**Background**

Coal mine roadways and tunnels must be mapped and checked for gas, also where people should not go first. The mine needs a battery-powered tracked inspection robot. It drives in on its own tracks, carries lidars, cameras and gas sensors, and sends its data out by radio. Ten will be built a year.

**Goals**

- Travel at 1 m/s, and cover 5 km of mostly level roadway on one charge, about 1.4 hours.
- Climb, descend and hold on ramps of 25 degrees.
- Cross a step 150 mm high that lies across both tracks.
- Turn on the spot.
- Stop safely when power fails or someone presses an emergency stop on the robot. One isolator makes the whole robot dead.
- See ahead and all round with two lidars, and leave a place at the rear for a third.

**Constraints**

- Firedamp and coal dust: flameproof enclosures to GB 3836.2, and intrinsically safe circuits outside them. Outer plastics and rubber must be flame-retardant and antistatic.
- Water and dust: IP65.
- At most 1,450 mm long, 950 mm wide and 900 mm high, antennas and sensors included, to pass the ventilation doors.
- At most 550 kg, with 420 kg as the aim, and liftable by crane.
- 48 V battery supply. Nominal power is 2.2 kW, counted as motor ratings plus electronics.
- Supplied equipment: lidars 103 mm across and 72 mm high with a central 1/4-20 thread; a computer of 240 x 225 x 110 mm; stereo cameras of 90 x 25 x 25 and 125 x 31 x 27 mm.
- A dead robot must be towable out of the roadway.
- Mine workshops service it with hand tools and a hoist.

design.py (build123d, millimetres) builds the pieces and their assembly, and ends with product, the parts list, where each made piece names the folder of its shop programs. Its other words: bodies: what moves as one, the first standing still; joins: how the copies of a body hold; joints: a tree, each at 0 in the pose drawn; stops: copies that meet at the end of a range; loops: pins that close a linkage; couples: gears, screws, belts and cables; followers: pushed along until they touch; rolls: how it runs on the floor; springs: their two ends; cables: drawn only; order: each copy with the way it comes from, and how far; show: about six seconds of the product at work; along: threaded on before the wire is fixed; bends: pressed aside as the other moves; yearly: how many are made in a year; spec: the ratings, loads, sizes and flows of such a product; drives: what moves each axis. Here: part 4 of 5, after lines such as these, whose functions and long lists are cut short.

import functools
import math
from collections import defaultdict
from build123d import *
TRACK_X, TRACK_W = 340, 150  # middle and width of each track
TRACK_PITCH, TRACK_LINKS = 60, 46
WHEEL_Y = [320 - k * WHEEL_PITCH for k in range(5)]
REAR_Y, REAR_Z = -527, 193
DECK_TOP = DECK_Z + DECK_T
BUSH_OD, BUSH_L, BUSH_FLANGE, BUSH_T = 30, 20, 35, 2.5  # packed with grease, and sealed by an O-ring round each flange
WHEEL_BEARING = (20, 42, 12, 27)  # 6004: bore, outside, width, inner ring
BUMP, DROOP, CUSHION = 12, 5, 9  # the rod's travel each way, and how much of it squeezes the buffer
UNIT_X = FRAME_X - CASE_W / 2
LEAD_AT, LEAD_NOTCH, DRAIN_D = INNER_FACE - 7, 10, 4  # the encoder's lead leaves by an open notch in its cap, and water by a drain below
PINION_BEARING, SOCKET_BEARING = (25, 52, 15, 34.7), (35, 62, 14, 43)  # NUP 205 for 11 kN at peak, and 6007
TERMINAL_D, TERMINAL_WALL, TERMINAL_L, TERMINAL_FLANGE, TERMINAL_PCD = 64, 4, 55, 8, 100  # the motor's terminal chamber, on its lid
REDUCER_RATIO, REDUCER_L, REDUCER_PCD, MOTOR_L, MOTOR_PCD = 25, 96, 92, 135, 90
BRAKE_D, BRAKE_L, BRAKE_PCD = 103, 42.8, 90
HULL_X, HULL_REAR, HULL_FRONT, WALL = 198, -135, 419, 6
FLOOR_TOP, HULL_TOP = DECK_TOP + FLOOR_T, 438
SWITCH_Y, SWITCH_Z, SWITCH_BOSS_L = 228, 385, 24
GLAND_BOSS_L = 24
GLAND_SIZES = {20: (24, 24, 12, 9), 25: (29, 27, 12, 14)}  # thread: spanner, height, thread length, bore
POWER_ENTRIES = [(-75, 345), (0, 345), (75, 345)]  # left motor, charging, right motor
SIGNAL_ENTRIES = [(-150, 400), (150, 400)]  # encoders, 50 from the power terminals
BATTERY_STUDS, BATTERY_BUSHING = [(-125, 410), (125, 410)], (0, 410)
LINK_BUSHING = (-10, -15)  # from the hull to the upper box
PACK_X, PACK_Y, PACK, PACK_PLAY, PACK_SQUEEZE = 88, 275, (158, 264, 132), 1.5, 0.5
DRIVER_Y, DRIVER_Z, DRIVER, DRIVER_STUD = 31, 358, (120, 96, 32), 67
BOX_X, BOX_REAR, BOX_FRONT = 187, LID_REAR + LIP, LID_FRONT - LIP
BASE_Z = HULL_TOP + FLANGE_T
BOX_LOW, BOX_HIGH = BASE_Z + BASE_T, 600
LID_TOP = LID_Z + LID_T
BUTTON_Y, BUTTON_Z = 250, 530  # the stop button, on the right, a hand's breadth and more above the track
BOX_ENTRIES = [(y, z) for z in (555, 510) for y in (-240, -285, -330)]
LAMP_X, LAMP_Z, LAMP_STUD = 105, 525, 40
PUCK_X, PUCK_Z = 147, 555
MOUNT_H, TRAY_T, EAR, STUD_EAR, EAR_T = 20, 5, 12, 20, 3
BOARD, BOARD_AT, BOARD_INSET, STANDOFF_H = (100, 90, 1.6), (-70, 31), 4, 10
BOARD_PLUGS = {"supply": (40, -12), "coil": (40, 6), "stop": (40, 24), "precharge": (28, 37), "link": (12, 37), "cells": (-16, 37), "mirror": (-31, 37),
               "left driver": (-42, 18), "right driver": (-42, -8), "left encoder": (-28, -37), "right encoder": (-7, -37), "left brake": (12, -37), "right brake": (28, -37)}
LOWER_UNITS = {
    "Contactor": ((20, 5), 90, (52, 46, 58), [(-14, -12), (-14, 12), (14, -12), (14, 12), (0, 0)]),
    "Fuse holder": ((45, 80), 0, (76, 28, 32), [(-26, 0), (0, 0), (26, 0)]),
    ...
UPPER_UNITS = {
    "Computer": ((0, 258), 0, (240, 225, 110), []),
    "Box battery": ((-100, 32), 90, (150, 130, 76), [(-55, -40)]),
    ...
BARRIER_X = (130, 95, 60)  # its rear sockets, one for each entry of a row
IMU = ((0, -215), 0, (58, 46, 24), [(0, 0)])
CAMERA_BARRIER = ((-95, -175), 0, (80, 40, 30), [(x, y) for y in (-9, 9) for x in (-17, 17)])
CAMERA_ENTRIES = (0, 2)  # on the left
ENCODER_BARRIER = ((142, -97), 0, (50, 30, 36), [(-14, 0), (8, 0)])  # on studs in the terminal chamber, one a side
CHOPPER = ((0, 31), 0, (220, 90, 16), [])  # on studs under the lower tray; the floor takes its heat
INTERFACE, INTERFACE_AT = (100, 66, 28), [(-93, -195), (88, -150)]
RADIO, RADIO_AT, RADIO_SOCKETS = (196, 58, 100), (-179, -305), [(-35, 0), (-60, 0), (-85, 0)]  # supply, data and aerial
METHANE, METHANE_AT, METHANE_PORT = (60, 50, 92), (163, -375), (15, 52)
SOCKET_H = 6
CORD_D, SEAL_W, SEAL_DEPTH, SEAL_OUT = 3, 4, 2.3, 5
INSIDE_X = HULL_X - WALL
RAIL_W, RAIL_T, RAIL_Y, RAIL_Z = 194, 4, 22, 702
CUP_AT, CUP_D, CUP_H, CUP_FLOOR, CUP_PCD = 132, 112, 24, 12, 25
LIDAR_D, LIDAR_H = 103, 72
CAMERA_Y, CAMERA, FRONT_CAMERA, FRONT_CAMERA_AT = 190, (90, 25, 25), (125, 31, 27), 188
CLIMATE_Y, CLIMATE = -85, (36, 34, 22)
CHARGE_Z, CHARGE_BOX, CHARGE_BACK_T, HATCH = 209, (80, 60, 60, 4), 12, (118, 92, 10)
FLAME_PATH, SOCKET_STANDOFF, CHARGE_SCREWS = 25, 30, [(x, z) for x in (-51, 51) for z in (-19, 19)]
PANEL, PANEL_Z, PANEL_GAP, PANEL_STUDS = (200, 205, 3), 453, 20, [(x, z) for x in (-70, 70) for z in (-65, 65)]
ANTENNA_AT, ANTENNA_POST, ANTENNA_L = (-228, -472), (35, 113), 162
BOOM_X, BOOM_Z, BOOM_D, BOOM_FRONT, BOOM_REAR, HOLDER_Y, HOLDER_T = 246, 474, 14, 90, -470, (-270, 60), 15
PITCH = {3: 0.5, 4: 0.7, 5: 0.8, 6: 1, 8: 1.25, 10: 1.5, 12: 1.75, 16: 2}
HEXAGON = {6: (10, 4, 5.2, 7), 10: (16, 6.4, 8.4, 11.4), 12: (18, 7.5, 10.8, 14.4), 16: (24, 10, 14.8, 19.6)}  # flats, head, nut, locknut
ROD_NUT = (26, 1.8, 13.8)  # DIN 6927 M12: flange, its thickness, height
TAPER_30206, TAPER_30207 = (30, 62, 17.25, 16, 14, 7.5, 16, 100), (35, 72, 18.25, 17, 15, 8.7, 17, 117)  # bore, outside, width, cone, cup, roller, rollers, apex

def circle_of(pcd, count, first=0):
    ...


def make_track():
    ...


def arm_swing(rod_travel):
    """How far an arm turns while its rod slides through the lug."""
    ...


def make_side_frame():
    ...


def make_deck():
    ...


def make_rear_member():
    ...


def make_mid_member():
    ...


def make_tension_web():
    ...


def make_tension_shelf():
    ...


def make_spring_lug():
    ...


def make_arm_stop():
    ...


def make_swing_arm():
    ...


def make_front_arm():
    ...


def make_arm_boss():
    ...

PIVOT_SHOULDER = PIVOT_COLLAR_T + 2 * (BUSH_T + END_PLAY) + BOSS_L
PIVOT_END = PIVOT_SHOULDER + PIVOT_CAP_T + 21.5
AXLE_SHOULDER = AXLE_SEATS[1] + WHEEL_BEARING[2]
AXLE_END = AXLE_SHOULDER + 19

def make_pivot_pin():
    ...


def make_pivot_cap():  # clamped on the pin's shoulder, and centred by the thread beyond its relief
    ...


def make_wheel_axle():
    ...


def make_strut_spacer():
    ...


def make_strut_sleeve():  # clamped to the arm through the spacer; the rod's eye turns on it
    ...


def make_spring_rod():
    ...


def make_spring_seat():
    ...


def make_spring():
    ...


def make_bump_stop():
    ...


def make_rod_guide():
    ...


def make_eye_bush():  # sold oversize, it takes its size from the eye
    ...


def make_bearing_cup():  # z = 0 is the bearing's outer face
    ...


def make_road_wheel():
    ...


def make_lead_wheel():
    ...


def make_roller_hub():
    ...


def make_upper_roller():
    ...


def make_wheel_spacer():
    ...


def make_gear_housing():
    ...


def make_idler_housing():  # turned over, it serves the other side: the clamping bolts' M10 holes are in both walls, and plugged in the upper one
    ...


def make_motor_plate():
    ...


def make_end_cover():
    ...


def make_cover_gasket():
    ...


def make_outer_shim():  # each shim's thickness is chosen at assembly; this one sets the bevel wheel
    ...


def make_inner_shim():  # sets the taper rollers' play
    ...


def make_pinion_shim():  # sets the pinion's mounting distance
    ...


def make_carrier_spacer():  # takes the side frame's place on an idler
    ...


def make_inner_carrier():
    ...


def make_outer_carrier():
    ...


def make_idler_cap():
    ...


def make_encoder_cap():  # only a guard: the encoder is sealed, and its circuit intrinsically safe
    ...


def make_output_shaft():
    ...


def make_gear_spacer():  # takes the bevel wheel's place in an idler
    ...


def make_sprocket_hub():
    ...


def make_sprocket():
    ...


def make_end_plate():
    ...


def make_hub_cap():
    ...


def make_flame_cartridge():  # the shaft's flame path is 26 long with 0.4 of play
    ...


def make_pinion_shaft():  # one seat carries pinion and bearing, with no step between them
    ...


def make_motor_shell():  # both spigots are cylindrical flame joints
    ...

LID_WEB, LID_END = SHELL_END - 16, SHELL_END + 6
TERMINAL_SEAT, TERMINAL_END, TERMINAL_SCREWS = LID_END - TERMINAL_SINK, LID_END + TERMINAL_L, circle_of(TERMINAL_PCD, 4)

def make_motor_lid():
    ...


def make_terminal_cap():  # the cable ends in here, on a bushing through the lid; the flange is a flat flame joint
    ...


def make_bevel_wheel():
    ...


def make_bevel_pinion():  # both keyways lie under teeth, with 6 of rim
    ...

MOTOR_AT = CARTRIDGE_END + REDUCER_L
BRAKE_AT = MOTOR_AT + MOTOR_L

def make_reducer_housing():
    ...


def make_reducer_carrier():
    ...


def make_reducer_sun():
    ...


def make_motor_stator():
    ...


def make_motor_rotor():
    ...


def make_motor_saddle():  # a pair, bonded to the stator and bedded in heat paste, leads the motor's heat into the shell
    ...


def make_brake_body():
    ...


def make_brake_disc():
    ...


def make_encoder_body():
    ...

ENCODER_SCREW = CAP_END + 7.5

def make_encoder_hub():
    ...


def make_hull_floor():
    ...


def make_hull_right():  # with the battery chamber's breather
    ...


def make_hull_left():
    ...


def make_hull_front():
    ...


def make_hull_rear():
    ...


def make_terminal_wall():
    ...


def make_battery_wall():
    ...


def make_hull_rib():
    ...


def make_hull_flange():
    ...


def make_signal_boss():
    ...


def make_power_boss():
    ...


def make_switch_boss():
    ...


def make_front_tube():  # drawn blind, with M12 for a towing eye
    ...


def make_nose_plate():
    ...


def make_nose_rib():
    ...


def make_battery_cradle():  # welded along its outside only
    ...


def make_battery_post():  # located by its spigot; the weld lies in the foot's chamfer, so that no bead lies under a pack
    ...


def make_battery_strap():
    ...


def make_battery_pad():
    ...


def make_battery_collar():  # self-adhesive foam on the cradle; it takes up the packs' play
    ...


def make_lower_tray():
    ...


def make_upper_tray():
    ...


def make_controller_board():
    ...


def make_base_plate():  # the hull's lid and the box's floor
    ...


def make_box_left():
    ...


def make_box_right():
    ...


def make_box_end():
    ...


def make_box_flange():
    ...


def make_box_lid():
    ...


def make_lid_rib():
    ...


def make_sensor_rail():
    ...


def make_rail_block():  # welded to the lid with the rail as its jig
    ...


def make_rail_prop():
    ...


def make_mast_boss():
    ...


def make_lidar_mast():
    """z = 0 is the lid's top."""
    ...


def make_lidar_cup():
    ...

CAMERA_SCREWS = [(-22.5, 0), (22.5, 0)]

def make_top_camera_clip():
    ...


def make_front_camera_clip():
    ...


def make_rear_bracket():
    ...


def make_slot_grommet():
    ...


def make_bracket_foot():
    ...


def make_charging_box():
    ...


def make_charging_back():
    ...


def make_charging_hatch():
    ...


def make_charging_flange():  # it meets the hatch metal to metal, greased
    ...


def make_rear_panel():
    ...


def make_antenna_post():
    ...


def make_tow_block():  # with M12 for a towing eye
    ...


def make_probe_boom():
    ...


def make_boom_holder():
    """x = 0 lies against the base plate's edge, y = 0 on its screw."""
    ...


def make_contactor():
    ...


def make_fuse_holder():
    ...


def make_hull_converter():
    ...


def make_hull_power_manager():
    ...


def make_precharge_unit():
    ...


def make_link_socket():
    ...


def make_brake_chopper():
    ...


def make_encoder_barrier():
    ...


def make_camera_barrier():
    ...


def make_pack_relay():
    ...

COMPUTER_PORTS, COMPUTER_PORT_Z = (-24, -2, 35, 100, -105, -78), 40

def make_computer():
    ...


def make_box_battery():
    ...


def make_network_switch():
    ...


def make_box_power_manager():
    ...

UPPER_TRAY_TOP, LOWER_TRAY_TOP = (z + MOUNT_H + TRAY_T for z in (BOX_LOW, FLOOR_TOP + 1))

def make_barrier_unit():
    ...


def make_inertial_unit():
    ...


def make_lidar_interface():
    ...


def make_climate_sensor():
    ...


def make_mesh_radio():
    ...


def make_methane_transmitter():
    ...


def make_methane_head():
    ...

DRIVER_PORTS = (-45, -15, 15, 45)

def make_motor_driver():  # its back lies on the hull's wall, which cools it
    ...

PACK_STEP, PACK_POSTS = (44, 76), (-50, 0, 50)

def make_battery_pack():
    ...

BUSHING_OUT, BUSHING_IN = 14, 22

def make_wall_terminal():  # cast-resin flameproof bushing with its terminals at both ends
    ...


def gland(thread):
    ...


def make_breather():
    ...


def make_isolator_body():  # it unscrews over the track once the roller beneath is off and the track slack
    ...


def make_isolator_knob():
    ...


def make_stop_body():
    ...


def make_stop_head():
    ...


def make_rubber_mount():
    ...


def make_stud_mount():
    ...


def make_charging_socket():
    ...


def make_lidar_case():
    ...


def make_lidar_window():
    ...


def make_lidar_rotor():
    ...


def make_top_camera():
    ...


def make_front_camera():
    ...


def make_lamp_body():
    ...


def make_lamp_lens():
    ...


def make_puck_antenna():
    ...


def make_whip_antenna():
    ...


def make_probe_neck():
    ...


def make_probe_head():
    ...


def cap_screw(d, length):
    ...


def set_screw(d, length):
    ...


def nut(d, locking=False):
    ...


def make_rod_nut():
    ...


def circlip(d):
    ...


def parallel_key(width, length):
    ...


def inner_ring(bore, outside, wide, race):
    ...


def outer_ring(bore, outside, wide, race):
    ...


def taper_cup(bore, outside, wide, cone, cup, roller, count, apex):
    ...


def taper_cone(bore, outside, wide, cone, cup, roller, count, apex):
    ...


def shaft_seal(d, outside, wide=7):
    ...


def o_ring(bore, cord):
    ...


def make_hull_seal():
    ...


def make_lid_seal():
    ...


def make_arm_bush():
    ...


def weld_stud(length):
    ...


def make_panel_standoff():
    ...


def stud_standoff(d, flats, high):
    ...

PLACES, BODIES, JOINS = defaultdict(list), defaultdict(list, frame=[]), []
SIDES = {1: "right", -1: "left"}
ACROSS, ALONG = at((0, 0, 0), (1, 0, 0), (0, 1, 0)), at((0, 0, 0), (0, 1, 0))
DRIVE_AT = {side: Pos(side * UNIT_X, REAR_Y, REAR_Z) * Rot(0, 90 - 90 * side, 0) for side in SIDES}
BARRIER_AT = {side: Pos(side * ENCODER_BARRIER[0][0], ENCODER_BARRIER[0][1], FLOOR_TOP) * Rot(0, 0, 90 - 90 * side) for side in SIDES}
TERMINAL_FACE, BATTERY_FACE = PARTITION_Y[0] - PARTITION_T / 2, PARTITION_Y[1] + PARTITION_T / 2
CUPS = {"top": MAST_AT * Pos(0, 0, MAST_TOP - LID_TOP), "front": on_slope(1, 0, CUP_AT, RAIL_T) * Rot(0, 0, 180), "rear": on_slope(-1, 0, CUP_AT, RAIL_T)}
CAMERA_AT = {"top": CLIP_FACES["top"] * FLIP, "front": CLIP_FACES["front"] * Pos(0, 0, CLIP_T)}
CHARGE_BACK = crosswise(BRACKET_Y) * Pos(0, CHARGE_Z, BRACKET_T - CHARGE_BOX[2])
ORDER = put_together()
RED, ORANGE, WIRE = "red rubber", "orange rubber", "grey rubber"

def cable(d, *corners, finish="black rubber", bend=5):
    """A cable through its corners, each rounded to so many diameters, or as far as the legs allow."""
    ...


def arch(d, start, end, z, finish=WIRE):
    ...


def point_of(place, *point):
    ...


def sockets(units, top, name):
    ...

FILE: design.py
def wire_hull():
    contactor, fuse, converter, monitor, precharge, coupler = (sockets(LOWER_UNITS, LOWER_TRAY_TOP, name) for name in LOWER_UNITS)
    plug = {name: (BOARD_AT[0] + x, BOARD_AT[1] + y, LOWER_TRAY_TOP + STANDOFF_H + BOARD[2]) for name, (x, y) in BOARD_PLUGS.items()}
    post_y, post_z = PACK_Y - PACK[1] / 2 + PACK_STEP[0] - 10, FLOOR_TOP + PACK_STEP[1] + SOCKET_H
    inner, middle, outer = (PACK_X + x for x in PACK_POSTS)
    (plus, stud_z), (minus, _) = BATTERY_STUDS
    cell_side, tray_side, gap = BATTERY_FACE + BUSHING_OUT, BATTERY_FACE - BUSHING_IN, INSIDE_X - 11

    # Battery chamber
    arch(7, (-inner, post_y, post_z), (inner, post_y, post_z), post_z + 22, RED)
    cable(7, (-outer - 7, post_y, post_z - 2), (-gap, post_y, post_z - 2), (-gap, SWITCH_Y - 13, post_z - 2), finish=RED, bend=3)
    cable(7, (-gap, SWITCH_Y, SWITCH_Z + 14.5), (-gap, SWITCH_Y, 424), (-gap, 170, 424), (plus, 170, stud_z), (plus, cell_side, stud_z), finish=RED)
    cable(7, (outer, post_y, post_z), (outer, post_y, stud_z), (minus, cell_side, stud_z))
    for side in SIDES:
        cable(3, (side * middle, post_y, post_z), (side * middle, post_y, stud_z + 4), (side * 5, 160, stud_z + 4), (side * 5, cell_side, stud_z + 4), finish=WIRE)

    # Electronics chamber
    cable(7, (plus, tray_side, stud_z), (plus, fuse[0][1], stud_z), (*fuse[0][:2], stud_z), fuse[0], finish=RED)
    arch(7, fuse[1], contactor[2], 418, RED)
    arch(3, fuse[2], converter[2], 380, RED)
    cable(3, converter[1], (*converter[1][:2], 400), (minus - 5, 80, stud_z - 5), (minus - 5, tray_side, stud_z - 5))
    arch(4, converter[0], plug["supply"], 404)
    arch(3, plug["coil"], contactor[3], 399, RED)
    arch(3, (plug["coil"][0], plug["coil"][1] - 4, plug["coil"][2]), contactor[1], 410, "black rubber")
    cable(4, (monitor[1][0] + 4, *monitor[1][1:]), (monitor[1][0] + 4, monitor[1][1], 398), (minus + 5, 85, stud_z - 5), (minus + 5, tray_side, stud_z - 5))
    cable(3, monitor[1], (*monitor[1][:2], 396), (4, 92, 398), (4, tray_side, stud_z - 4), finish=WIRE)
    arch(3, (monitor[1][0] - 4, *monitor[1][1:]), plug["cells"], 392)
    arch(4, (monitor[0][0] + 4, *monitor[0][1:]), (fuse[0][0], fuse[0][1] - 5, fuse[0][2]), 401, RED)
    arch(2.5, plug["mirror"], contactor[4], 414)
    arch(2.5, plug["precharge"], precharge[0], 376)
    for start, end, z in ((precharge[1], contactor[2], 406), (precharge[2], contactor[0], 422)):
        arch(3, start, (end[0], end[1] + 5, end[2]), z, RED)
    chopper_y, chopper_z = CHOPPER[0][1] + CHOPPER[2][1] / 2, FLOOR_TOP + CHOPPER[2][2] / 2
    cable(5, (-20, chopper_y, chopper_z), (-20, 111, chopper_z), (-20, 111, 428), (contactor[0][0], contactor[0][1] - 4, 428), (contactor[0][0], contactor[0][1] - 4, contactor[0][2]), finish=RED)
    cable(5, (100, chopper_y, chopper_z), (100, 110, chopper_z), (minus, 110, 360), (minus, 110, stud_z - 8))
    switch_y, switch_end = CHOPPER[0][1] - CHOPPER[2][1] / 2, (coupler[0][0] + 4, coupler[0][1] - 4, coupler[0][2])  # the chopper's thermal switch, into the stop circuit
    cable(4, (-40, switch_y, chopper_z), (-40, -49, chopper_z), (-40, -49, 384), (*switch_end[:2], 384), switch_end, finish=WIRE)
    arch(4, plug["link"], coupler[0], 394)
    arch(4, plug["stop"], (coupler[0][0], coupler[0][1] + 4, coupler[0][2]), 388)
    arch(4, (fuse[2][0] + 4, *fuse[2][1:]), coupler[2], 424, RED)
    cable(4, (minus, tray_side, stud_z + 5), (minus, 75, stud_z + 5), (95, coupler[2][1] - 4, 422), (coupler[2][0], coupler[2][1] - 4, 422), (coupler[2][0], coupler[2][1] - 4, coupler[2][2]))
    # The link to the box lies on top in a loop of 600: the box is lifted 300, and then its keyed plug is drawn
    loop_z = BASE_Z - 5
    cable(9, coupler[1], (*coupler[1][:2], loop_z), (coupler[1][0], 95, loop_z), (140, 95, loop_z), (140, LINK_BUSHING[1], loop_z), (LINK_BUSHING[0] + 8, LINK_BUSHING[1], loop_z), finish=WIRE)
    end_y, (_, power_z), (signal_x, signal_z) = TERMINAL_FACE + BUSHING_IN, POWER_ENTRIES[1], SIGNAL_ENTRIES[1]
    arch(5, (0, end_y - 3, power_z + 8), monitor[0], 384, ORANGE)
    port_x, port_z, motor_x = INSIDE_X - DRIVER[2] / 2 - 8, DRIVER_Z + DRIVER[1] / 2 + 3.5, POWER_ENTRIES[2][0]
    for side, name in SIDES.items():
        motor, signal, live, back = ((side * port_x, DRIVER_Y + y, port_z + 1.5 * (y == DRIVER_PORTS[0])) for y in DRIVER_PORTS)
        start = (contactor[0][0] + side * 3, *contactor[0][1:])
        cable(6, start, (*start[:2], 436), (side * 110, live[1], 436), (side * 140, *live[1:]), live, finish=RED)
        cable(6, (minus, tray_side, stud_z), *([(minus, *back[1:])] if side > 0 else [(minus, 62, 427), (-110, 62, 427), (-140, *back[1:])]), back)
        cable(9, motor, (side * 120, *motor[1:]), (side * motor_x, end_y - 3, motor[2]), (side * motor_x, end_y - 3, power_z + 8), finish=ORANGE)
        cable(4, plug[f"{name} driver"], (*plug[f"{name} driver"][:2], 431), (side * 120, signal[1], 431), (side * 145, *signal[1:]), signal, finish=WIRE)
        brake = plug[f"{name} brake"]
        cable(3, brake, (*brake[:2], 374), (brake[0], end_y + 9, 374), (side * motor_x - 7, end_y + 3, 374), (side * motor_x - 7, end_y - 3, power_z + 3), finish=WIRE)
        cable(4, plug[f"{name} encoder"], (*plug[f"{name} encoder"][:2], signal_z), (side * (signal_x - 40), -24, signal_z), (side * signal_x, -24, signal_z), (side * signal_x, end_y, signal_z), finish=WIRE)

    # From the terminal chamber to the motors, the encoders and the charging socket
    out_y = TERMINAL_FACE - BUSHING_OUT
    for side, unit in DRIVE_AT.items():
        x, line, cap_x = side * motor_x, unit * ALONG, side * (UNIT_X + LEAD_AT)
        turn_y, inside = 38 + TERMINAL_L, TERMINAL_SEAT - BUSHING_IN
        cable(12, (x, out_y, power_z), (x, -245, power_z), (x, -245, 215), (x, turn_y, 205), (side * UNIT_X, turn_y, REAR_Z), point_of(line, 0, 0, TERMINAL_SEAT + BUSHING_OUT))
        for y in (-4.2, 0, 4.2):  # three phases, with the leads of Hall sensors and thermistor
            cable(4, *[point_of(line, r, y, z) for r, z in ((2, inside), (2, LID_WEB - 20), (54.5, LID_WEB - 36), (54.5, BRAKE_AT - 30))], finish=ORANGE, bend=3)
        cable(3, *[point_of(line, r, 0, z) for r, z in ((-3, inside), (-3, LID_WEB - 20), (-30, LID_WEB - 20), (-30, BRAKE_AT + BRAKE_L))], finish=WIRE)
        plain, safe = (point_of(BARRIER_AT[side], *socket, ENCODER_BARRIER[2][2] + SOCKET_H) for socket in ENCODER_BARRIER[3])
        cable(4, (side * signal_x, out_y, signal_z), (side * signal_x, plain[1] + 3, signal_z), (*plain[:2], signal_z - 20), plain, finish=WIRE)
        cable(6, safe, (*safe[:2], signal_z), (safe[0], -215, signal_z), (side * 106, -300, signal_z), (side * 106, -435, 335), (side * 106, -500, 335), (cap_x, REAR_Y, 290), (cap_x, REAR_Y, REAR_Z + 33))
    cable(11, (0, out_y, power_z), (0, -250, power_z), (0, -300, CHARGE_Z), point_of(CHARGE_BACK, 0, 0, SOCKET_STANDOFF))


CAMERA_SOCKETS = [point_of(Pos(*CAMERA_BARRIER[0], BOX_LOW), *socket, CAMERA_BARRIER[2][2] + SOCKET_H) for socket in CAMERA_BARRIER[3]]


def wire_box():
    _, battery, network, sensors, power, barrier, relay = (sockets(UPPER_UNITS, UPPER_TRAY_TOP, name) for name in UPPER_UNITS)
    (_, middle), _, size, _ = UPPER_UNITS["Computer"]
    link, port_y, port_z = (*LINK_BUSHING, BOX_LOW + BUSHING_OUT), middle - size[1] / 2 - SOCKET_H, UPPER_TRAY_TOP + COMPUTER_PORT_Z
    for start, end, z, finish in (((link[0] + 3, *link[1:]), power[0], 604, RED), (power[2], barrier[2], 592, RED), (power[3], sensors[3], 584, RED),
                                  (sensors[1], network[1], 582, RED), (sensors[2], network[2], 582, WIRE), (network[0], barrier[0], 590, WIRE), (sensors[0], barrier[1], 590, WIRE)):
        arch(4, start, end, z, finish)
    for start, end, z in ((battery[0], relay[0], 577), (power[1], relay[1], 582), ((link[0], link[1] + 5, link[2]), relay[2], 586)):  # round the end of the lid's rib
        cable(4, start, (*start[:2], z + 14), (-120, 60, z + 14), (end[0] - 8, 105, z), (end[0] - 8, end[1] - 20, z), (*end[:2], z - 12), end, finish=RED)
    inertial = (*IMU[0], BOX_LOW + IMU[2][2] + SOCKET_H)
    ports = [(x, port_y, port_z) for x in COMPUTER_PORTS]  # reached beneath the lid's ribs
    cable(4, inertial, (*inertial[:2], 530), (ports[0][0], -145, 530), (ports[0][0], -145, 590), (ports[0][0], 30, 590), (ports[0][0], 80, port_z), ports[0], finish=WIRE)
    cable(4, (link[0] - 3, *link[1:]), (link[0] - 3, link[1], port_z), (ports[1][0], 80, port_z), ports[1], finish=WIRE)
    for start, port, finish in zip((network[3], power[4]), ports[2:4], (WIRE, RED)):
        cable(4, start, (*start[:2], start[2] + 18), (port[0], 112, start[2] + 18), (port[0], 112, port_z), port, finish=finish)
    for start, port in zip(CAMERA_SOCKETS[2:], ports[4:]):
        cable(4, start, (*start[:2], 576), (port[0], 113, 576), (port[0], 113, port_z), port, finish=WIRE)
    side_x = BOX_X - WALL - 8
    cable(4, (side_x, BUTTON_Y - 14.5, BUTTON_Z), (side_x, -52, BUTTON_Z), (link[0], -52, BUTTON_Z), (link[0], link[1] - 5, BUTTON_Z - 15), (link[0], link[1] - 5, link[2]), finish=WIRE)


def to_box(side, entry, *corners):
    """An outside cable, on through its gland to its barrier."""
    (y, z), x, ((_, middle), _, size, _) = BOX_ENTRIES[entry], side * BARRIER_X[entry % 3], UPPER_UNITS["Barrier unit"]
    inside = [(x, y, z), (x, middle - size[1] / 2 - SOCKET_H, z)]
    if side < 0 and entry in CAMERA_ENTRIES:
        socket = CAMERA_SOCKETS[CAMERA_ENTRIES.index(entry)]
        inside = [(socket[0], y, z), (*socket[:2], z), socket]
    cable(7, *corners, (side * 290, y, z), (side * (BOX_X + GLAND_BOSS_L), y, z), *inside, bend=7)


def wire_sensors():
    left, right = ([(x + math.copysign(INTERFACE[1] / 2 + SOCKET_H, x), y + along, LID_TOP + 16) for along in (25, -25)] for x, y in INTERFACE_AT)
    stub = lambda kind, out: point_of(CUPS[kind], 0, LIDAR_D / 2 + 10 + out, CUP_FLOOR + 7)
    cable(7, stub("top", 0), stub("top", 28), (110, -75, 735), (185, right[0][1], 660), right[0], bend=9)
    cable(7, stub("front", 0), stub("front", 60), (-50, 330, 716), (-84, 280, 711), (-84, -50, 711), (-125, -100, 708), (-185, left[0][1], 650), left[0], bend=9)
    top_camera, front_camera = (point_of(CAMERA_AT[kind], -size[0] / 2, 0, size[2] / 2) for kind, size in (("top", CAMERA), ("front", FRONT_CAMERA)))
    to_box(-1, 0, top_camera, (-125, *top_camera[1:]), (-140, 110, 636), (-170, -20, 634), (-225, -120, 645), (-285, -200, 610))
    to_box(-1, 1, left[1], (-220, left[1][1], 654), (-290, -260, 610))
    to_box(-1, 2, front_camera, (-115, *front_camera[1:]), (-125, 445, 665), (-150, 370, 634), (-195, 60, 634), (-200, -270, 636), (-290, -320, 640))
    to_box(1, 0, right[1], (220, right[1][1], 650), (290, -215, 610))
    climate = (CLIMATE[1] / 2, CLIMATE_Y, RAIL_Z + RAIL_T + 10)
    to_box(1, 1, climate, (70, *climate[1:]), (130, -160, 712), (225, -260, 660), (295, -280, 610))
    to_box(1, 2, (PUCK_X, BOX_REAR - 8, PUCK_Z - 22), (PUCK_X, BOX_REAR - 10, 495), (215, -420, 495), (295, -385, 535))
    for side in SIDES:
        lamp = (side * (LAMP_X + 31), BOX_FRONT + 35, LAMP_Z)
        to_box(side, 3, lamp, (side * 245, lamp[1], LAMP_Z - 10), (side * 245, 400, 400), (side * 236, 310, 342), (side * 236, -150, 342), (side * 280, -205, 440))
    supply, data, aerial = (point_of(Pos(*RADIO_AT, DECK_TOP) * Rot(0, 0, 90), *socket, RADIO[2] + SOCKET_H) for socket in RADIO_SOCKETS)
    to_box(-1, 4, supply, (*supply[:2], 425), (-260, -335, 425), (-295, -300, 465))
    to_box(-1, 5, data, (*data[:2], 425), (-260, -385, 425), (-295, -370, 470))
    cable(5, (*ANTENNA_AT, DECK_TOP + ANTENNA_POST[1] - 12), (*ANTENNA_AT, 254), (-104, -480, 254), (-104, -480, 305), (-165, -490, 380), (aerial[0], -450, 425), (*aerial[:2], 425), aerial, bend=7)
    methane = (METHANE_AT[0] - METHANE_PORT[0], METHANE_AT[1] - METHANE[0] / 2 - 12, DECK_TOP + METHANE_PORT[1])
    to_box(1, 4, methane, (methane[0], -445, methane[2]), (205, -445, 400), (290, -380, 440), (300, -315, 470))
    to_box(1, 5, (BOOM_X, BOOM_REAR + 12, BOOM_Z), (BOOM_X, BOOM_FRONT + 30, BOOM_Z), (200, BOOM_FRONT + 30, BOOM_Z), (200, -170, BOOM_Z), (275, -195, 497), (320, -290, 500))


wire_hull()
wire_box()
wire_sensors()


# ======== What each piece is

S235, S355, C45, ALLOY = "mild steel S235", "structural steel S355", "steel C45", "alloy steel 42CrMo4"
STAINLESS, ALUMINIUM = "stainless steel 304", "aluminium 6061-T6"
YELLOW, BLACK, GREY = "#f0b400 paint", "#1f2023 paint", "#3c3e42 paint"

MADE = {
    (S355, BLACK): ["Side frame", "Rear member", "Mid member", "Tension web", "Tension shelf", "Spring lug", "Arm stop", "Swing arm", "Front arm", "Arm boss", "Deck", "Tow block"],
    (S355, GREY): ["Gear housing", "Idler housing", "Motor plate", "End cover", "Motor shell", "Motor lid", "Flame cartridge", "Inner carrier", "Outer carrier", "Carrier spacer", "Hub cap"],
    (S355, YELLOW): ["Hull floor", "Hull left", "Hull right", "Hull front", "Hull rear", "Terminal wall", "Battery wall", "Hull rib", "Hull flange", "Nose plate", "Nose rib", "Base plate",
                     "Box left", "Box right", "Box end", "Box flange", "Box lid", "Lid rib"],
    (S235, YELLOW): ["Signal boss", "Power boss", "Switch boss", "Front tube", "Battery post", "Battery cradle", "Rail block", "Mast boss", "Rear bracket", "Bracket foot", "Charging box", "Charging back", "Charging flange", "Charging hatch", "Boom holder"],
    (S235, "white paint"): ["Rear panel"],
    (S235, "#70767c paint"): ["Antenna post"],
    (S235, "zinc steel"): ["Wheel spacer", "Gear spacer", "Spring seat", "Idler cap", "Encoder cap", "Battery strap", "Roller hub"],
    (S235, "blackened steel"): ["Bearing cup"],
    (C45, "zinc steel"): ["Strut spacer", "Spring rod", "End plate", "Pivot cap"],
    (ALLOY, BLACK): ["Pivot pin", "Wheel axle"],
    (ALLOY, "blackened steel"): ["Strut sleeve"],
    (ALLOY, "#8a7a4e paint"): ["Probe boom"],
    (C45, "blackened steel"): ["Sprocket", "Sprocket hub"],
    (ALLOY, "ground steel"): ["Output shaft", "Pinion shaft"],
    ("spring steel", BLACK): ["Spring"],
    ("aluminium 5052-H32", "aluminium"): ["Lower tray", "Upper tray"],
    (STAINLESS, "stainless steel"): ["Sensor rail", "Top camera clip", "Front camera clip", "Outer shim", "Inner shim", "Pinion shim", "Lidar mast", "Lidar cup", "Rail prop"],
    (ALUMINIUM, "aluminium"): ["Motor saddle"],
    ("PA6 V0, antistatic", "#5c5d61 plastic"): ["Road wheel", "Lead wheel", "Upper roller"],
    ("rubber NBR", "black rubber"): ["Cover gasket"],
    ("foam", "black foam"): ["Battery pad", "Battery collar"],
    ("FR4", "green"): ["Controller board"],
    (S235, GREY): ["Terminal cap"],
}


def thread(d, start, end, male=False, pitch=None):
    """From one point to another, or from one z to another on the axis."""
    start, end = (p if isinstance(p, tuple) else (0, 0, p) for p in (start, end))
    return {"male": male, "d": d, "pitch": pitch or PITCH[d], "from": start, "to": end}


def tapped(d, points, z0, z1, pitch=None):
    return [thread(d, (*point, z0), (*point, z1), pitch=pitch) for point in points]


PLANNED_THREADS = {
    "Pivot pin": [thread(16, PIVOT_SHOULDER, PIVOT_END, True)],
    "Wheel axle": [thread(12, AXLE_SHOULDER, AXLE_END, True)],
}


def bought(name, finish, grams, material="steel", **more):
    return {"bought": name, "finish": finish, "grams": grams, "material": material, **more}


REDUCER = "planetary reducer 80 mm, two stages, 25:1, 110 N m rated, 220 N m peak, with a splined shaft"
MOTOR = "brushless DC motor 80 mm, 48 V 1000 W, 3000 rpm, 3.2 N m, 8 N m peak, with Hall sensors, a winding thermistor and a flange for the brake"
BRAKE = "spring-applied brake 8 N m, 24 V 25 W, bore 14, 103 x 42.8"
ENCODER = "intrinsically safe hollow-shaft encoder 38 mm, bore 12, 1024 lines, 5 V, IP67, with its lead"
LIDAR = "16-line lidar 103 x 72, 12 V 8 W, with its own motor"
ISOLATOR, STOP_BUTTON = "flameproof battery isolator 125 A 60 V DC, M32", "flameproof emergency stop button, latching, 2 NC, M32"
LAMP, METHANE_UNIT, PROBE = "intrinsically safe LED lamp 12 V 6 W", "intrinsically safe methane transmitter 12 V 1 W", "intrinsically safe gas probe 12 V 1 W"
TAPER_6, TAPER_7 = "taper roller bearing 30206, 30 x 62 x 17.25", "taper roller bearing 30207, 35 x 72 x 18.25"
ANODISED, CASED = "aluminium", "aluminium case"

BOUGHT = {
    "Track": bought(f"rubber track {TRACK_W} x {TRACK_PITCH} x {TRACK_LINKS}, steel cord, flame-retardant and antistatic", "#353537 rubber", 13000, "rubber"),
    "Bump stop": bought("polyurethane buffer sleeve 26 x 12 x 65, 95 Shore A, 2.4 kN at 9, flame-retardant and antistatic", "black rubber", 33, "polyurethane rubber"),
    "Rod guide": bought("flanged polyurethane stem bush 12.6 x 18 x 22, head 26 x 8, 95 Shore A, flame-retardant and antistatic", "black rubber", 6, "polyurethane rubber"),
    "Eye bush": bought("wrapped composite bush 18 x 20 x 20", "tin-plated steel", 8.95, "mild steel strip with sintered bronze and PTFE lining"),
    "Rod nut": bought("all-metal prevailing-torque nut with flange, DIN 6927 M12, class 10", "zinc steel", 22, threads=[thread(12, 0, ROD_NUT[2])]),
    "Pivot ring": {"bought": "ORING 35x3"},
    "Arm bush": bought("flanged sintered bush 25 x 30 x 20, flange 35 x 2.5", "bronze", 33, "sintered bronze"),
    "Weld nut": bought("hexagon nut M16, 24 across flats, 14.8 high, unplated, for welding", BLACK, 33, S235, threads=[thread(16, 0, HEXAGON[16][2])]),
    "Slot grommet": bought("oval rubber grommet for a slot 80 x 16 in 6 plate, flame-retardant and antistatic", "black rubber", 8, "rubber"),
    **{f"Wheel bearing {ring} ring": {"bought": "BEARING 6004"} for ring in ("inner", "outer")},  # sealed on both sides
    **{f"Pinion bearing {ring} ring": bought("cylindrical roller bearing NUP 205, 25 x 52 x 15", "ground steel", grams, "bearing steel 100Cr6") for ring, grams in (("inner", 50), ("outer", 90))},
    **{f"Socket bearing {ring} ring": bought("ball bearing 6007-2RS, 35 x 62 x 14", "ground steel", grams, "bearing steel 100Cr6") for ring, grams in (("inner", 50), ("outer", 105))},
    "Inner taper cup": bought(TAPER_6, "ground steel", 76, "bearing steel 100Cr6"),
    "Inner taper cone": bought(TAPER_6, "ground steel", 154, "bearing steel 100Cr6"),
    "Outer taper cup": bought(TAPER_7, "ground steel", 108, "bearing steel 100Cr6"),
    "Outer taper cone": bought(TAPER_7, "ground steel", 222, "bearing steel 100Cr6"),

    "Shaft seal": bought("rotary shaft seal 35 x 52 x 7, type A, nbr", "black rubber", 12, "rubber NBR"),
    "Stub seal": bought("rotary shaft seal 12 x 22 x 7, type A, nbr", "black rubber", 4, "rubber NBR"),
    **{f"{name} seal": bought(f"O-ring of 3 mm NBR cord, spliced, {long} long", "black rubber", grams, "rubber NBR") for name, long, grams in (("Hull", 1865, 16), ("Lid", 2225, 19))},
    "Shell ring": {"bought": "ORING 114x3"},
    "Terminal ring": {"bought": "ORING 64x3"},
    "Circlip 25": bought("shaft circlip DIN 471 25 x 1.2, groove 23.9 x 1.3", "blackened steel", 1.9, "spring steel", flexible=True),
    "Circlip 35": bought("shaft circlip DIN 471 35 x 1.5, groove 33 x 1.6", "blackened steel", 4, "spring steel", flexible=True),
    **{f"Key {w}x{h}x{long}": bought(f"parallel key DIN6885 A {w} x {h} x {long}, steel C45", "steel", round(w * h * long * 0.0075), C45) for w, h, long in ((8, 7, 50), (8, 7, 32), (6, 6, 28), (5, 5, 16))},
    "Bevel wheel": bought("straight bevel gear, module 3.5, 24 teeth, bore 30, case-hardened", "blackened steel", 850, "case-hardening steel 16MnCr5"),
    "Bevel pinion": bought("straight bevel gear, module 3.5, 20 teeth, bore 25, two keyways, case-hardened", "blackened steel", 490, "case-hardening steel 16MnCr5"),
    "Reducer housing": bought(REDUCER, "blackened steel", 1500, threads=tapped(5, circle_of(MOTOR_PCD, 4, 45), MOTOR_AT, MOTOR_AT - 11)),
    "Reducer carrier": bought(REDUCER, "steel", 850),
    "Reducer sun": bought(REDUCER, "steel", 250),
    "Motor stator": bought(MOTOR, "black paint", 2500, threads=tapped(5, circle_of(BRAKE_PCD, 3, 90), BRAKE_AT, BRAKE_AT - 10)),
    "Motor rotor": bought(MOTOR, "steel", 1100),
    "Brake body": bought(BRAKE, "zinc steel", 1356),
    "Brake disc": bought(BRAKE, "dark grey plastic", 144),
    "Encoder body": bought(ENCODER, ANODISED, 45, CASED),
    "Encoder hub": bought(ENCODER, ANODISED, 15, "aluminium", threads=[thread(3, (6, 0, ENCODER_SCREW), (12, 0, ENCODER_SCREW))]),
    "Motor driver": bought("brushless motor driver 48 V, 30 A, 70 A peak, CAN, with two-channel safe torque off and a thermistor input", "black paint", 550, CASED),
    "Battery pack": bought("lithium iron phosphate pack 24 V 50 Ah, charged at up to 50 A, with thermistor and a protection board that reports its charge", "#2a4d8f plastic", 10500, "ABS V0 case"),
    "Contactor": bought("DC contactor 150 A with mirror contact, coil 24 V 4 W", "black plastic", 350, "PBT-GF30"),
    "Precharge unit": bought("precharge relay with 47 ohm 25 W resistor, 60 V DC, coil 24 V 0.5 W", "black plastic", 50, "PBT-GF30"),
    "Brake chopper": bought("brake chopper with its resistor, cuts in at 57 V, 1.2 kW for 5 min on a steel plate, with a thermal switch that opens at 120 C, 24 V DC 5 A", ANODISED, 750, CASED),
    "Link socket": bought("keyed 10-pole socket with latching plug and screw terminals, 60 V 16 A", "grey plastic", 45, "PBT-GF30"),
    "Encoder barrier": bought("intrinsic safety isolating barrier for an encoder, 5 V supply and two pulse channels", "#2f62b5 plastic", 70, "PC V0"),
    "Camera barrier": bought("intrinsic safety barrier for two USB ports, 5 V 0.5 A each", "#2f62b5 plastic", 110, "PC V0"),
    "Pack relay": bought("two-pole relay 30 V DC 20 A, normally open, coil 48 V 1.5 W", "black plastic", 90, "PBT-GF30"),
    "Breather": bought("flameproof breather M25 x 1.5, sintered stainless flame arrester, IP66", "stainless steel", 95, STAINLESS, threads=[thread(25, 0, -18, True, 1.5)]),
    "Fuse holder": bought("fuse holder with 100 A main fuse and 10 A control fuse, 80 V DC", "black plastic", 120, "PBT-GF30"),
    "Hull converter": bought("DC-DC converter 48 V to 24 V, 100 W", ANODISED, 170, CASED),
    "Hull power manager": bought("battery monitor and charge switch with 25 A fuse for two packs, ends the charge at 90% or 55 V, 48 V 1 W, RS485", "grey plastic", 70, "ABS V0"),
    "Computer": bought("fanless industrial computer 24 V 65 W", "#3a3d42 paint", 4500, CASED),
    "Box battery": bought("lithium iron phosphate pack 24 V 10 Ah, with protection board and thermistor", "#2a4d8f plastic", 2300, "ABS V0 case"),
    "Network switch": bought("industrial Ethernet switch, 4 ports, 24 V 3 W", "#3a3d42 paint", 320, CASED),
    "Sensor switch": bought("industrial Ethernet switch, 4 ports, 24 V 3 W", "#3a3d42 paint", 320, CASED),
    "Box power manager": bought("fused power manager and charger, 48 V in, 24 V and 12 V out, 200 W", ANODISED, 450, CASED),
    "Barrier unit": bought("intrinsic safety barrier unit, 10 channels for 12 V and data, with positioning module", "#2f62b5 plastic", 900, "PC V0"),
    "Inertial unit": bought("inertial measuring unit 5 V 0.5 W", "#e06a10 paint", 60, CASED),
    "Lidar interface": bought("lidar interface box 12 V, fused", "grey plastic", 160, "ABS V0"),
    "Climate sensor": bought("temperature and humidity sensor 12 V 0.2 W", "black plastic", 35, "ABS V0"),
    "Mesh radio": bought("intrinsically safe mesh radio 12 V 8 W", "#4b5058 paint", 1500, CASED),
    "Methane transmitter": bought(METHANE_UNIT, "#2a6fc0 paint", 550, CASED),
    "Methane head": bought(METHANE_UNIT, "stainless steel", 150, STAINLESS),
    "Probe neck": bought(PROBE, "white plastic", 120, "PC V0", threads=[thread(10, -12, 0, True)]),
    "Probe head": bought(PROBE, "#d8261c plastic", 90, "PC V0"),
    "Lidar case": bought(LIDAR, ANODISED, 500, CASED, threads=[thread(6.35, 0, 9, pitch=1.27)]),
    "Lidar window": bought(LIDAR, "#101a2c plastic", 50, "PC"),
    "Lidar rotor": bought(LIDAR, "black plastic", 280, "aluminium"),
    "Lidar screw": bought("socket cap screw 1/4-20 UNC x 3/4", "blackened steel", 6, threads=[thread(6.35, 0, -19.05, True, 1.27)]),
    "Top camera": bought("stereo camera 90 x 25 x 25, USB 5 V 2 W", ANODISED, 72, CASED, threads=tapped(3, CAMERA_SCREWS, 0, 6)),
    "Front camera": bought("stereo camera 125 x 31 x 27, USB 5 V 2 W", "black plastic", 120, CASED, threads=tapped(3, CAMERA_SCREWS, 0, 6)),
    "Lamp body": bought(LAMP, "black paint", 280, CASED),
    "Lamp lens": bought(LAMP, "clear", 15, "PC"),
    "Puck antenna": bought("ultra-wideband antenna on a magnet of 40 N", "black plastic", 60, "ferrite magnet in ABS"),
    "Whip antenna": bought("whip antenna 1.4 GHz, M12 stud", "#b9bcc0 paint", 70, "glass fibre", threads=[thread(12, -12, 0, True)]),
    "Isolator body": bought(ISOLATOR, "nickel", 260, "brass", threads=[thread(32, 0, -22, True, 1.5)]),
    "Isolator knob": bought(ISOLATOR, YELLOW, 110, "aluminium"),
    "Stop body": bought(STOP_BUTTON, "nickel", 240, "brass", threads=[thread(32, 0, -22, True, 1.5)]),
    "Stop head": bought(STOP_BUTTON, "#d8261c plastic", 30, "PA6"),
    "Wall terminal": bought("flameproof multicore line bushing M25 x 1.5, cast resin, with terminals for cores to 6 mm2", "brass", 90, "brass", threads=[thread(25, 0, -15, True, 1.5)]),
    "Power terminal": bought("flameproof stud bushing M25 x 1.5, cast resin, 125 A", "brass", 110, "brass", threads=[thread(25, 0, -15, True, 1.5)]),
    **{f"Gland M{d}": bought(f"flameproof brass cable gland M{d} x 1.5, with seal, IP68", "nickel", grams, "brass", threads=[thread(d, 0, -GLAND_SIZES[d][2], True, 1.5)])
       for d, grams in ((20, 48), (25, 75))},
    "Charging socket": bought("two-pole charging socket 50 A, keyed", "grey plastic", 70, "PC V0"),
    "Rubber mount": bought("rubber buffer mount 20 x 20 M6, two tapped holes", "black rubber", 17, "rubber bonded to steel", threads=[thread(6, 0, 9.5), thread(6, MOUNT_H, MOUNT_H - 7.5)]),
    "Stud mount": bought("rubber mount 20 x 20, stud M6 x 6 and tapped hole", "black rubber", 18, "rubber bonded to steel", threads=[thread(6, 0, -6, True), thread(6, MOUNT_H, MOUNT_H - 7.5)]),
    **{f"Weld stud M6x{long}": bought(f"weld stud M6 x {long}, ISO 13918 PT, steel 4.8, copper plated", "copper", 2, S235, threads=[thread(6, 1, long, True)]) for long in (10, 12)},
    "Panel standoff": bought("hexagon standoff M6 x 20, female-female, 10 across flats, brass", "nickel", 10, "brass", threads=[thread(6, 0, PANEL_GAP)]),
    "Board standoff": bought("board spacer M3 x 10 with stud, brass", "nickel", 2, "brass", threads=[thread(3, 0, -6, True), thread(3, STANDOFF_H, STANDOFF_H - 7)]),
    "Socket standoff": bought("hexagon spacer M4 x 30 with stud, brass", "nickel", 10, "brass", threads=[thread(4, 0, -6, True), thread(4, SOCKET_STANDOFF, SOCKET_STANDOFF - 7)]),
}
STANDARDS = {"Screw": "ISO4762", "Set screw": "ISO4026", "Bolt": "ISO4017", "Nut": "ISO4032", "Locknut": "ISO7040", "Washer": "ISO7089"}

PIECES = {name: {"folder": name.lower().replace(" ", "_"), "material": material, "finish": finish} for (material, finish), names in MADE.items() for name in names}
for name, threads in PLANNED_THREADS.items():
    PIECES[name]["threads"] = threads
PIECES |= BOUGHT
PIECES |= {name: {"bought": f"{STANDARDS[name.rpartition(' ')[0]]} {name.split()[-1]}"} for name in PLACES if name not in PIECES}


def lifted(number):
    """Both arms of that number give way, as over a sleeper."""
    return {f"{name} arm {n}": round(0.8 * arm_swing(BUMP)) * (n == number) for name in SIDES.values() for n in range(1, len(WHEEL_Y) + 1)}


def copies(name, piece):
    return [place * piece for place in PLACES[name]]


if __name__ == "__main__":
    assembly = Compound(children=[
        *copies("Side frame", make_side_frame()),  # Side frame
        *copies("Rear member", make_rear_member()),  # Rear member
        *copies("Mid member", make_mid_member()),  # Mid member
        *copies("Tension web", make_tension_web()),  # Tension web
        *copies("Tension shelf", make_tension_shelf()),  # Tension shelf
        *copies("Spring lug", make_spring_lug()),  # Spring lug
        *copies("Arm stop", make_arm_stop()),  # Arm stop
        *copies("Swing arm", make_swing_arm()),  # Swing arm
        *copies("Front arm", make_front_arm()),  # Front arm
        *copies("Arm boss", make_arm_boss()),  # Arm boss
        *copies("Deck", make_deck()),  # Deck
        *copies("Gear housing", make_gear_housing()),  # Gear housing
        *copies("Idler housing", make_idler_housing()),  # Idler housing
        *copies("Motor plate", make_motor_plate()),  # Motor plate
        *copies("End cover", make_end_cover()),  # End cover
        *copies("Motor shell", make_motor_shell()),  # Motor shell
        *copies("Motor lid", make_motor_lid()),  # Motor lid
        *copies("Flame cartridge", make_flame_cartridge()),  # Flame cartridge
        *copies("Inner carrier", make_inner_carrier()),  # Inner carrier
        *copies("Outer carrier", make_outer_carrier()),  # Outer carrier
        *copies("Carrier spacer", make_carrier_spacer()),  # Carrier spacer
        *copies("Hub cap", make_hub_cap()),  # Hub cap
        *copies("Hull floor", make_hull_floor()),  # Hull floor
        *copies("Hull left", make_hull_left()),  # Hull left
        *copies("Hull right", make_hull_right()),  # Hull right
        *copies("Hull front", make_hull_front()),  # Hull front
        *copies("Hull rear", make_hull_rear()),  # Hull rear
        *copies("Terminal wall", make_terminal_wall()),  # Terminal wall
        *copies("Battery wall", make_battery_wall()),  # Battery wall
        *copies("Hull rib", make_hull_rib()),  # Hull rib
        *copies("Hull flange", make_hull_flange()),  # Hull flange
        *copies("Nose plate", make_nose_plate()),  # Nose plate
        *copies("Nose rib", make_nose_rib()),  # Nose rib
        *copies("Base plate", make_base_plate()),  # Base plate
        *copies("Box left", make_box_left()),  # Box left
        *copies("Box right", make_box_right()),  # Box right
        *copies("Box end", make_box_end()),  # Box end
        *copies("Box flange", make_box_flange()),  # Box flange
        *copies("Box lid", make_box_lid()),  # Box lid
        *copies("Lid rib", make_lid_rib()),  # Lid rib
        *copies("Signal boss", make_signal_boss()),  # Signal boss
        *copies("Power boss", make_power_boss()),  # Power boss
        *copies("Switch boss", make_switch_boss()),  # Switch boss
        *copies("Front tube", make_front_tube()),  # Front tube
        *copies("Battery post", make_battery_post()),  # Battery post
        *copies("Battery cradle", make_battery_cradle()),  # Battery cradle
        *copies("Rail block", make_rail_block()),  # Rail block
        *copies("Mast boss", make_mast_boss()),  # Mast boss
        *copies("Rear bracket", make_rear_bracket()),  # Rear bracket
        *copies("Bracket foot", make_bracket_foot()),  # Bracket foot
        *copies("Charging box", make_charging_box()),  # Charging box
        *copies("Charging back", make_charging_back()),  # Charging back
        *copies("Charging flange", make_charging_flange()),  # Charging flange
        *copies("Charging hatch", make_charging_hatch()),  # Charging hatch
        *copies("Boom holder", make_boom_holder()),  # Boom holder
        *copies("Rear panel", make_rear_panel()),  # Rear panel
        *copies("Antenna post", make_antenna_post()),  # Antenna post
        *copies("Tow block", make_tow_block()),  # Tow block
        *copies("Wheel spacer", make_wheel_spacer()),  # Wheel spacer
        *copies("Gear spacer", make_gear_spacer()),  # Gear spacer
        *copies("Spring seat", make_spring_seat()),  # Spring seat
        *copies("Idler cap", make_idler_cap()),  # Idler cap
        *copies("Encoder cap", make_encoder_cap()),  # Encoder cap
        *copies("Battery strap", make_battery_strap()),  # Battery strap
        *copies("Roller hub", make_roller_hub()),  # Roller hub
        *copies("Bearing cup", make_bearing_cup()),  # Bearing cup
        *copies("Strut spacer", make_strut_spacer()),  # Strut spacer
        *copies("Spring rod", make_spring_rod()),  # Spring rod
        *copies("End plate", make_end_plate()),  # End plate
        *copies("Pivot cap", make_pivot_cap()),  # Pivot cap
        *copies("Pivot pin", make_pivot_pin()),  # Pivot pin
        *copies("Wheel axle", make_wheel_axle()),  # Wheel axle
        *copies("Strut sleeve", make_strut_sleeve()),  # Strut sleeve
        *copies("Probe boom", make_probe_boom()),  # Probe boom
        *copies("Sprocket", make_sprocket()),  # Sprocket
        *copies("Sprocket hub", make_sprocket_hub()),  # Sprocket hub
        *copies("Output shaft", make_output_shaft()),  # Output shaft
        *copies("Pinion shaft", make_pinion_shaft()),  # Pinion shaft
        *copies("Spring", make_spring()),  # Spring
        *copies("Lower tray", make_lower_tray()),  # Lower tray
        *copies("Upper tray", make_upper_tray()),  # Upper tray
        *copies("Sensor rail", make_sensor_rail()),  # Sensor rail
        *copies("Top camera clip", make_top_camera_clip()),  # Top camera clip
        *copies("Front camera clip", make_front_camera_clip()),  # Front camera clip
        *copies("Outer shim", make_outer_shim()),  # Outer shim
        *copies("Inner shim", make_inner_shim()),  # Inner shim
        *copies("Pinion shim", make_pinion_shim()),  # Pinion shim
        *copies("Lidar mast", make_lidar_mast()),  # Lidar mast
        *copies("Lidar cup", make_lidar_cup()),  # Lidar cup
        *copies("Rail prop", make_rail_prop()),  # Rail prop
        *copies("Motor saddle", make_motor_saddle()),  # Motor saddle
        *copies("Road wheel", make_road_wheel()),  # Road wheel
        *copies("Lead wheel", make_lead_wheel()),  # Lead wheel
        *copies("Upper roller", make_upper_roller()),  # Upper roller
        *copies("Cover gasket", make_cover_gasket()),  # Cover gasket
        *copies("Battery pad", make_battery_pad()),  # Battery pad
        *copies("Battery collar", make_battery_collar()),  # Battery collar
        *copies("Controller board", make_controller_board()),  # Controller board
        *copies("Terminal cap", make_terminal_cap()),  # Terminal cap
        *copies("Track", make_track()),  # Track
        *copies("Bump stop", make_bump_stop()),  # Bump stop
        *copies("Rod guide", make_rod_guide()),  # Rod guide
        *copies("Eye bush", make_eye_bush()),  # Eye bush
        *copies("Rod nut", make_rod_nut()),  # Rod nut
        *copies("Pivot ring", o_ring(BUSH_FLANGE, 3)),  # Pivot ring
        *copies("Arm bush", make_arm_bush()),  # Arm bush
        *copies("Weld nut", nut(16)),  # Weld nut
        *copies("Slot grommet", make_slot_grommet()),  # Slot grommet
        *copies("Wheel bearing inner ring", inner_ring(*WHEEL_BEARING)),  # Wheel bearing inner ring
        *copies("Wheel bearing outer ring", outer_ring(*WHEEL_BEARING)),  # Wheel bearing outer ring
        *copies("Pinion bearing inner ring", inner_ring(*PINION_BEARING)),  # Pinion bearing inner ring
        *copies("Pinion bearing outer ring", outer_ring(*PINION_BEARING)),  # Pinion bearing outer ring
        *copies("Socket bearing inner ring", inner_ring(*SOCKET_BEARING)),  # Socket bearing inner ring
        *copies("Socket bearing outer ring", outer_ring(*SOCKET_BEARING)),  # Socket bearing outer ring
        *copies("Inner taper cup", taper_cup(*TAPER_30206)),  # Inner taper cup
        *copies("Inner taper cone", taper_cone(*TAPER_30206)),  # Inner taper cone
        *copies("Outer taper cup", taper_cup(*TAPER_30207)),  # Outer taper cup
        *copies("Outer taper cone", taper_cone(*TAPER_30207)),  # Outer taper cone
        *copies("Shaft seal", shaft_seal(35, 52)),  # Shaft seal
        *copies("Stub seal", shaft_seal(12, 22)),  # Stub seal
        *copies("Hull seal", make_hull_seal()),  # Hull seal
        *copies("Lid seal", make_lid_seal()),  # Lid seal
        *copies("Shell ring", o_ring(114, 3)),  # Shell ring
        *copies("Terminal ring", o_ring(TERMINAL_D, CORD_D)),  # Terminal ring
        *copies("Circlip 25", circlip(25)),  # Circlip 25
        *copies("Circlip 35", circlip(35)),  # Circlip 35
        *copies("Key 8x7x50", parallel_key(8, 50)),  # Key 8x7x50
        *copies("Key 8x7x32", parallel_key(8, 32)),  # Key 8x7x32
        *copies("Key 6x6x28", parallel_key(6, 28)),  # Key 6x6x28
        *copies("Key 5x5x16", parallel_key(5, 16)),  # Key 5x5x16
        *copies("Bevel wheel", make_bevel_wheel()),  # Bevel wheel
        *copies("Bevel pinion", make_bevel_pinion()),  # Bevel pinion
        *copies("Reducer housing", make_reducer_housing()),  # Reducer housing
        *copies("Reducer carrier", make_reducer_carrier()),  # Reducer carrier
        *copies("Reducer sun", make_reducer_sun()),  # Reducer sun
        *copies("Motor stator", make_motor_stator()),  # Motor stator
        *copies("Motor rotor", make_motor_rotor()),  # Motor rotor
        *copies("Brake body", make_brake_body()),  # Brake body
        *copies("Brake disc", make_brake_disc()),  # Brake disc
        *copies("Encoder body", make_encoder_body()),  # Encoder body
        *copies("Encoder hub", make_encoder_hub()),  # Encoder hub
        *copies("Motor driver", make_motor_driver()),  # Motor driver
        *copies("Battery pack", make_battery_pack()),  # Battery pack
        *copies("Contactor", make_contactor()),  # Contactor
        *copies("Precharge unit", make_precharge_unit()),  # Precharge unit
        *copies("Brake chopper", make_brake_chopper()),  # Brake chopper
        *copies("Link socket", make_link_socket()),  # Link socket
        *copies("Encoder barrier", make_encoder_barrier()),  # Encoder barrier
        *copies("Camera barrier", make_camera_barrier()),  # Camera barrier
        *copies("Pack relay", make_pack_relay()),  # Pack relay
        *copies("Breather", make_breather()),  # Breather
        *copies("Fuse holder", make_fuse_holder()),  # Fuse holder
        *copies("Hull converter", make_hull_converter()),  # Hull converter
        *copies("Hull power manager", make_hull_power_manager()),  # Hull power manager
        *copies("Computer", make_computer()),  # Computer
        *copies("Box battery", make_box_battery()),  # Box battery
        *copies("Network switch", make_network_switch()),  # Network switch
        *copies("Sensor switch", make_network_switch()),  # Sensor switch
        *copies("Box power manager", make_box_power_manager()),  # Box power manager
        *copies("Barrier unit", make_barrier_unit()),  # Barrier unit
        *copies("Inertial unit", make_inertial_unit()),  # Inertial unit
        *copies("Lidar interface", make_lidar_interface()),  # Lidar interface
        *copies("Climate sensor", make_climate_sensor()),  # Climate sensor
        *copies("Mesh radio", make_mesh_radio()),  # Mesh radio
        *copies("Methane transmitter", make_methane_transmitter()),  # Methane transmitter
        *copies("Methane head", make_methane_head()),  # Methane head
        *copies("Probe neck", make_probe_neck()),  # Probe neck
        *copies("Probe head", make_probe_head()),  # Probe head
        *copies("Lidar case", make_lidar_case()),  # Lidar case
        *copies("Lidar window", make_lidar_window()),  # Lidar window
        *copies("Lidar rotor", make_lidar_rotor()),  # Lidar rotor
        *copies("Lidar screw", cap_screw(6.35, 19.05)),  # Lidar screw
        *copies("Top camera", make_top_camera()),  # Top camera
        *copies("Front camera", make_front_camera()),  # Front camera
        *copies("Lamp body", make_lamp_body()),  # Lamp body
        *copies("Lamp lens", make_lamp_lens()),  # Lamp lens
        *copies("Puck antenna", make_puck_antenna()),  # Puck antenna
        *copies("Whip antenna", make_whip_antenna()),  # Whip antenna
        *copies("Isolator body", make_isolator_body()),  # Isolator body
        *copies("Isolator knob", make_isolator_knob()),  # Isolator knob
        *copies("Stop body", make_stop_body()),  # Stop body
        *copies("Stop head", make_stop_head()),  # Stop head
        *copies("Wall terminal", make_wall_terminal()),  # Wall terminal
        *copies("Power terminal", make_wall_terminal()),  # Power terminal
        *copies("Gland M20", gland(20)),  # Gland M20
        *copies("Gland M25", gland(25)),  # Gland M25
        *copies("Charging socket", make_charging_socket()),  # Charging socket
        *copies("Rubber mount", make_rubber_mount()),  # Rubber mount
        *copies("Stud mount", make_stud_mount()),  # Stud mount
        *copies("Weld stud M6x10", weld_stud(10)),  # Weld stud M6x10
        *copies("Weld stud M6x12", weld_stud(12)),  # Weld stud M6x12
        *copies("Panel standoff", make_panel_standoff()),  # Panel standoff
        *copies("Board standoff", stud_standoff(3, 5.5, STANDOFF_H)),  # Board standoff
        *copies("Socket standoff", stud_standoff(4, 7, SOCKET_STANDOFF)),  # Socket standoff
        *copies("Screw M5x16", cap_screw(5, 16)),  # Screw M5x16
        *copies("Screw M8x25", cap_screw(8, 25)),  # Screw M8x25
        *copies("Set screw M3x6", set_screw(3, 6)),  # Set screw M3x6
        *copies("Screw M3x6", cap_screw(3, 6)),  # Screw M3x6
        *copies("Screw M4x10", cap_screw(4, 10)),  # Screw M4x10
        *copies("Screw M6x16", cap_screw(6, 16)),  # Screw M6x16
        *copies("Screw M5x50", cap_screw(5, 50)),  # Screw M5x50
        *copies("Screw M6x14", cap_screw(6, 14)),  # Screw M6x14
        *copies("Screw M6x25", cap_screw(6, 25)),  # Screw M6x25
        *copies("Screw M10x25", cap_screw(10, 25)),  # Screw M10x25
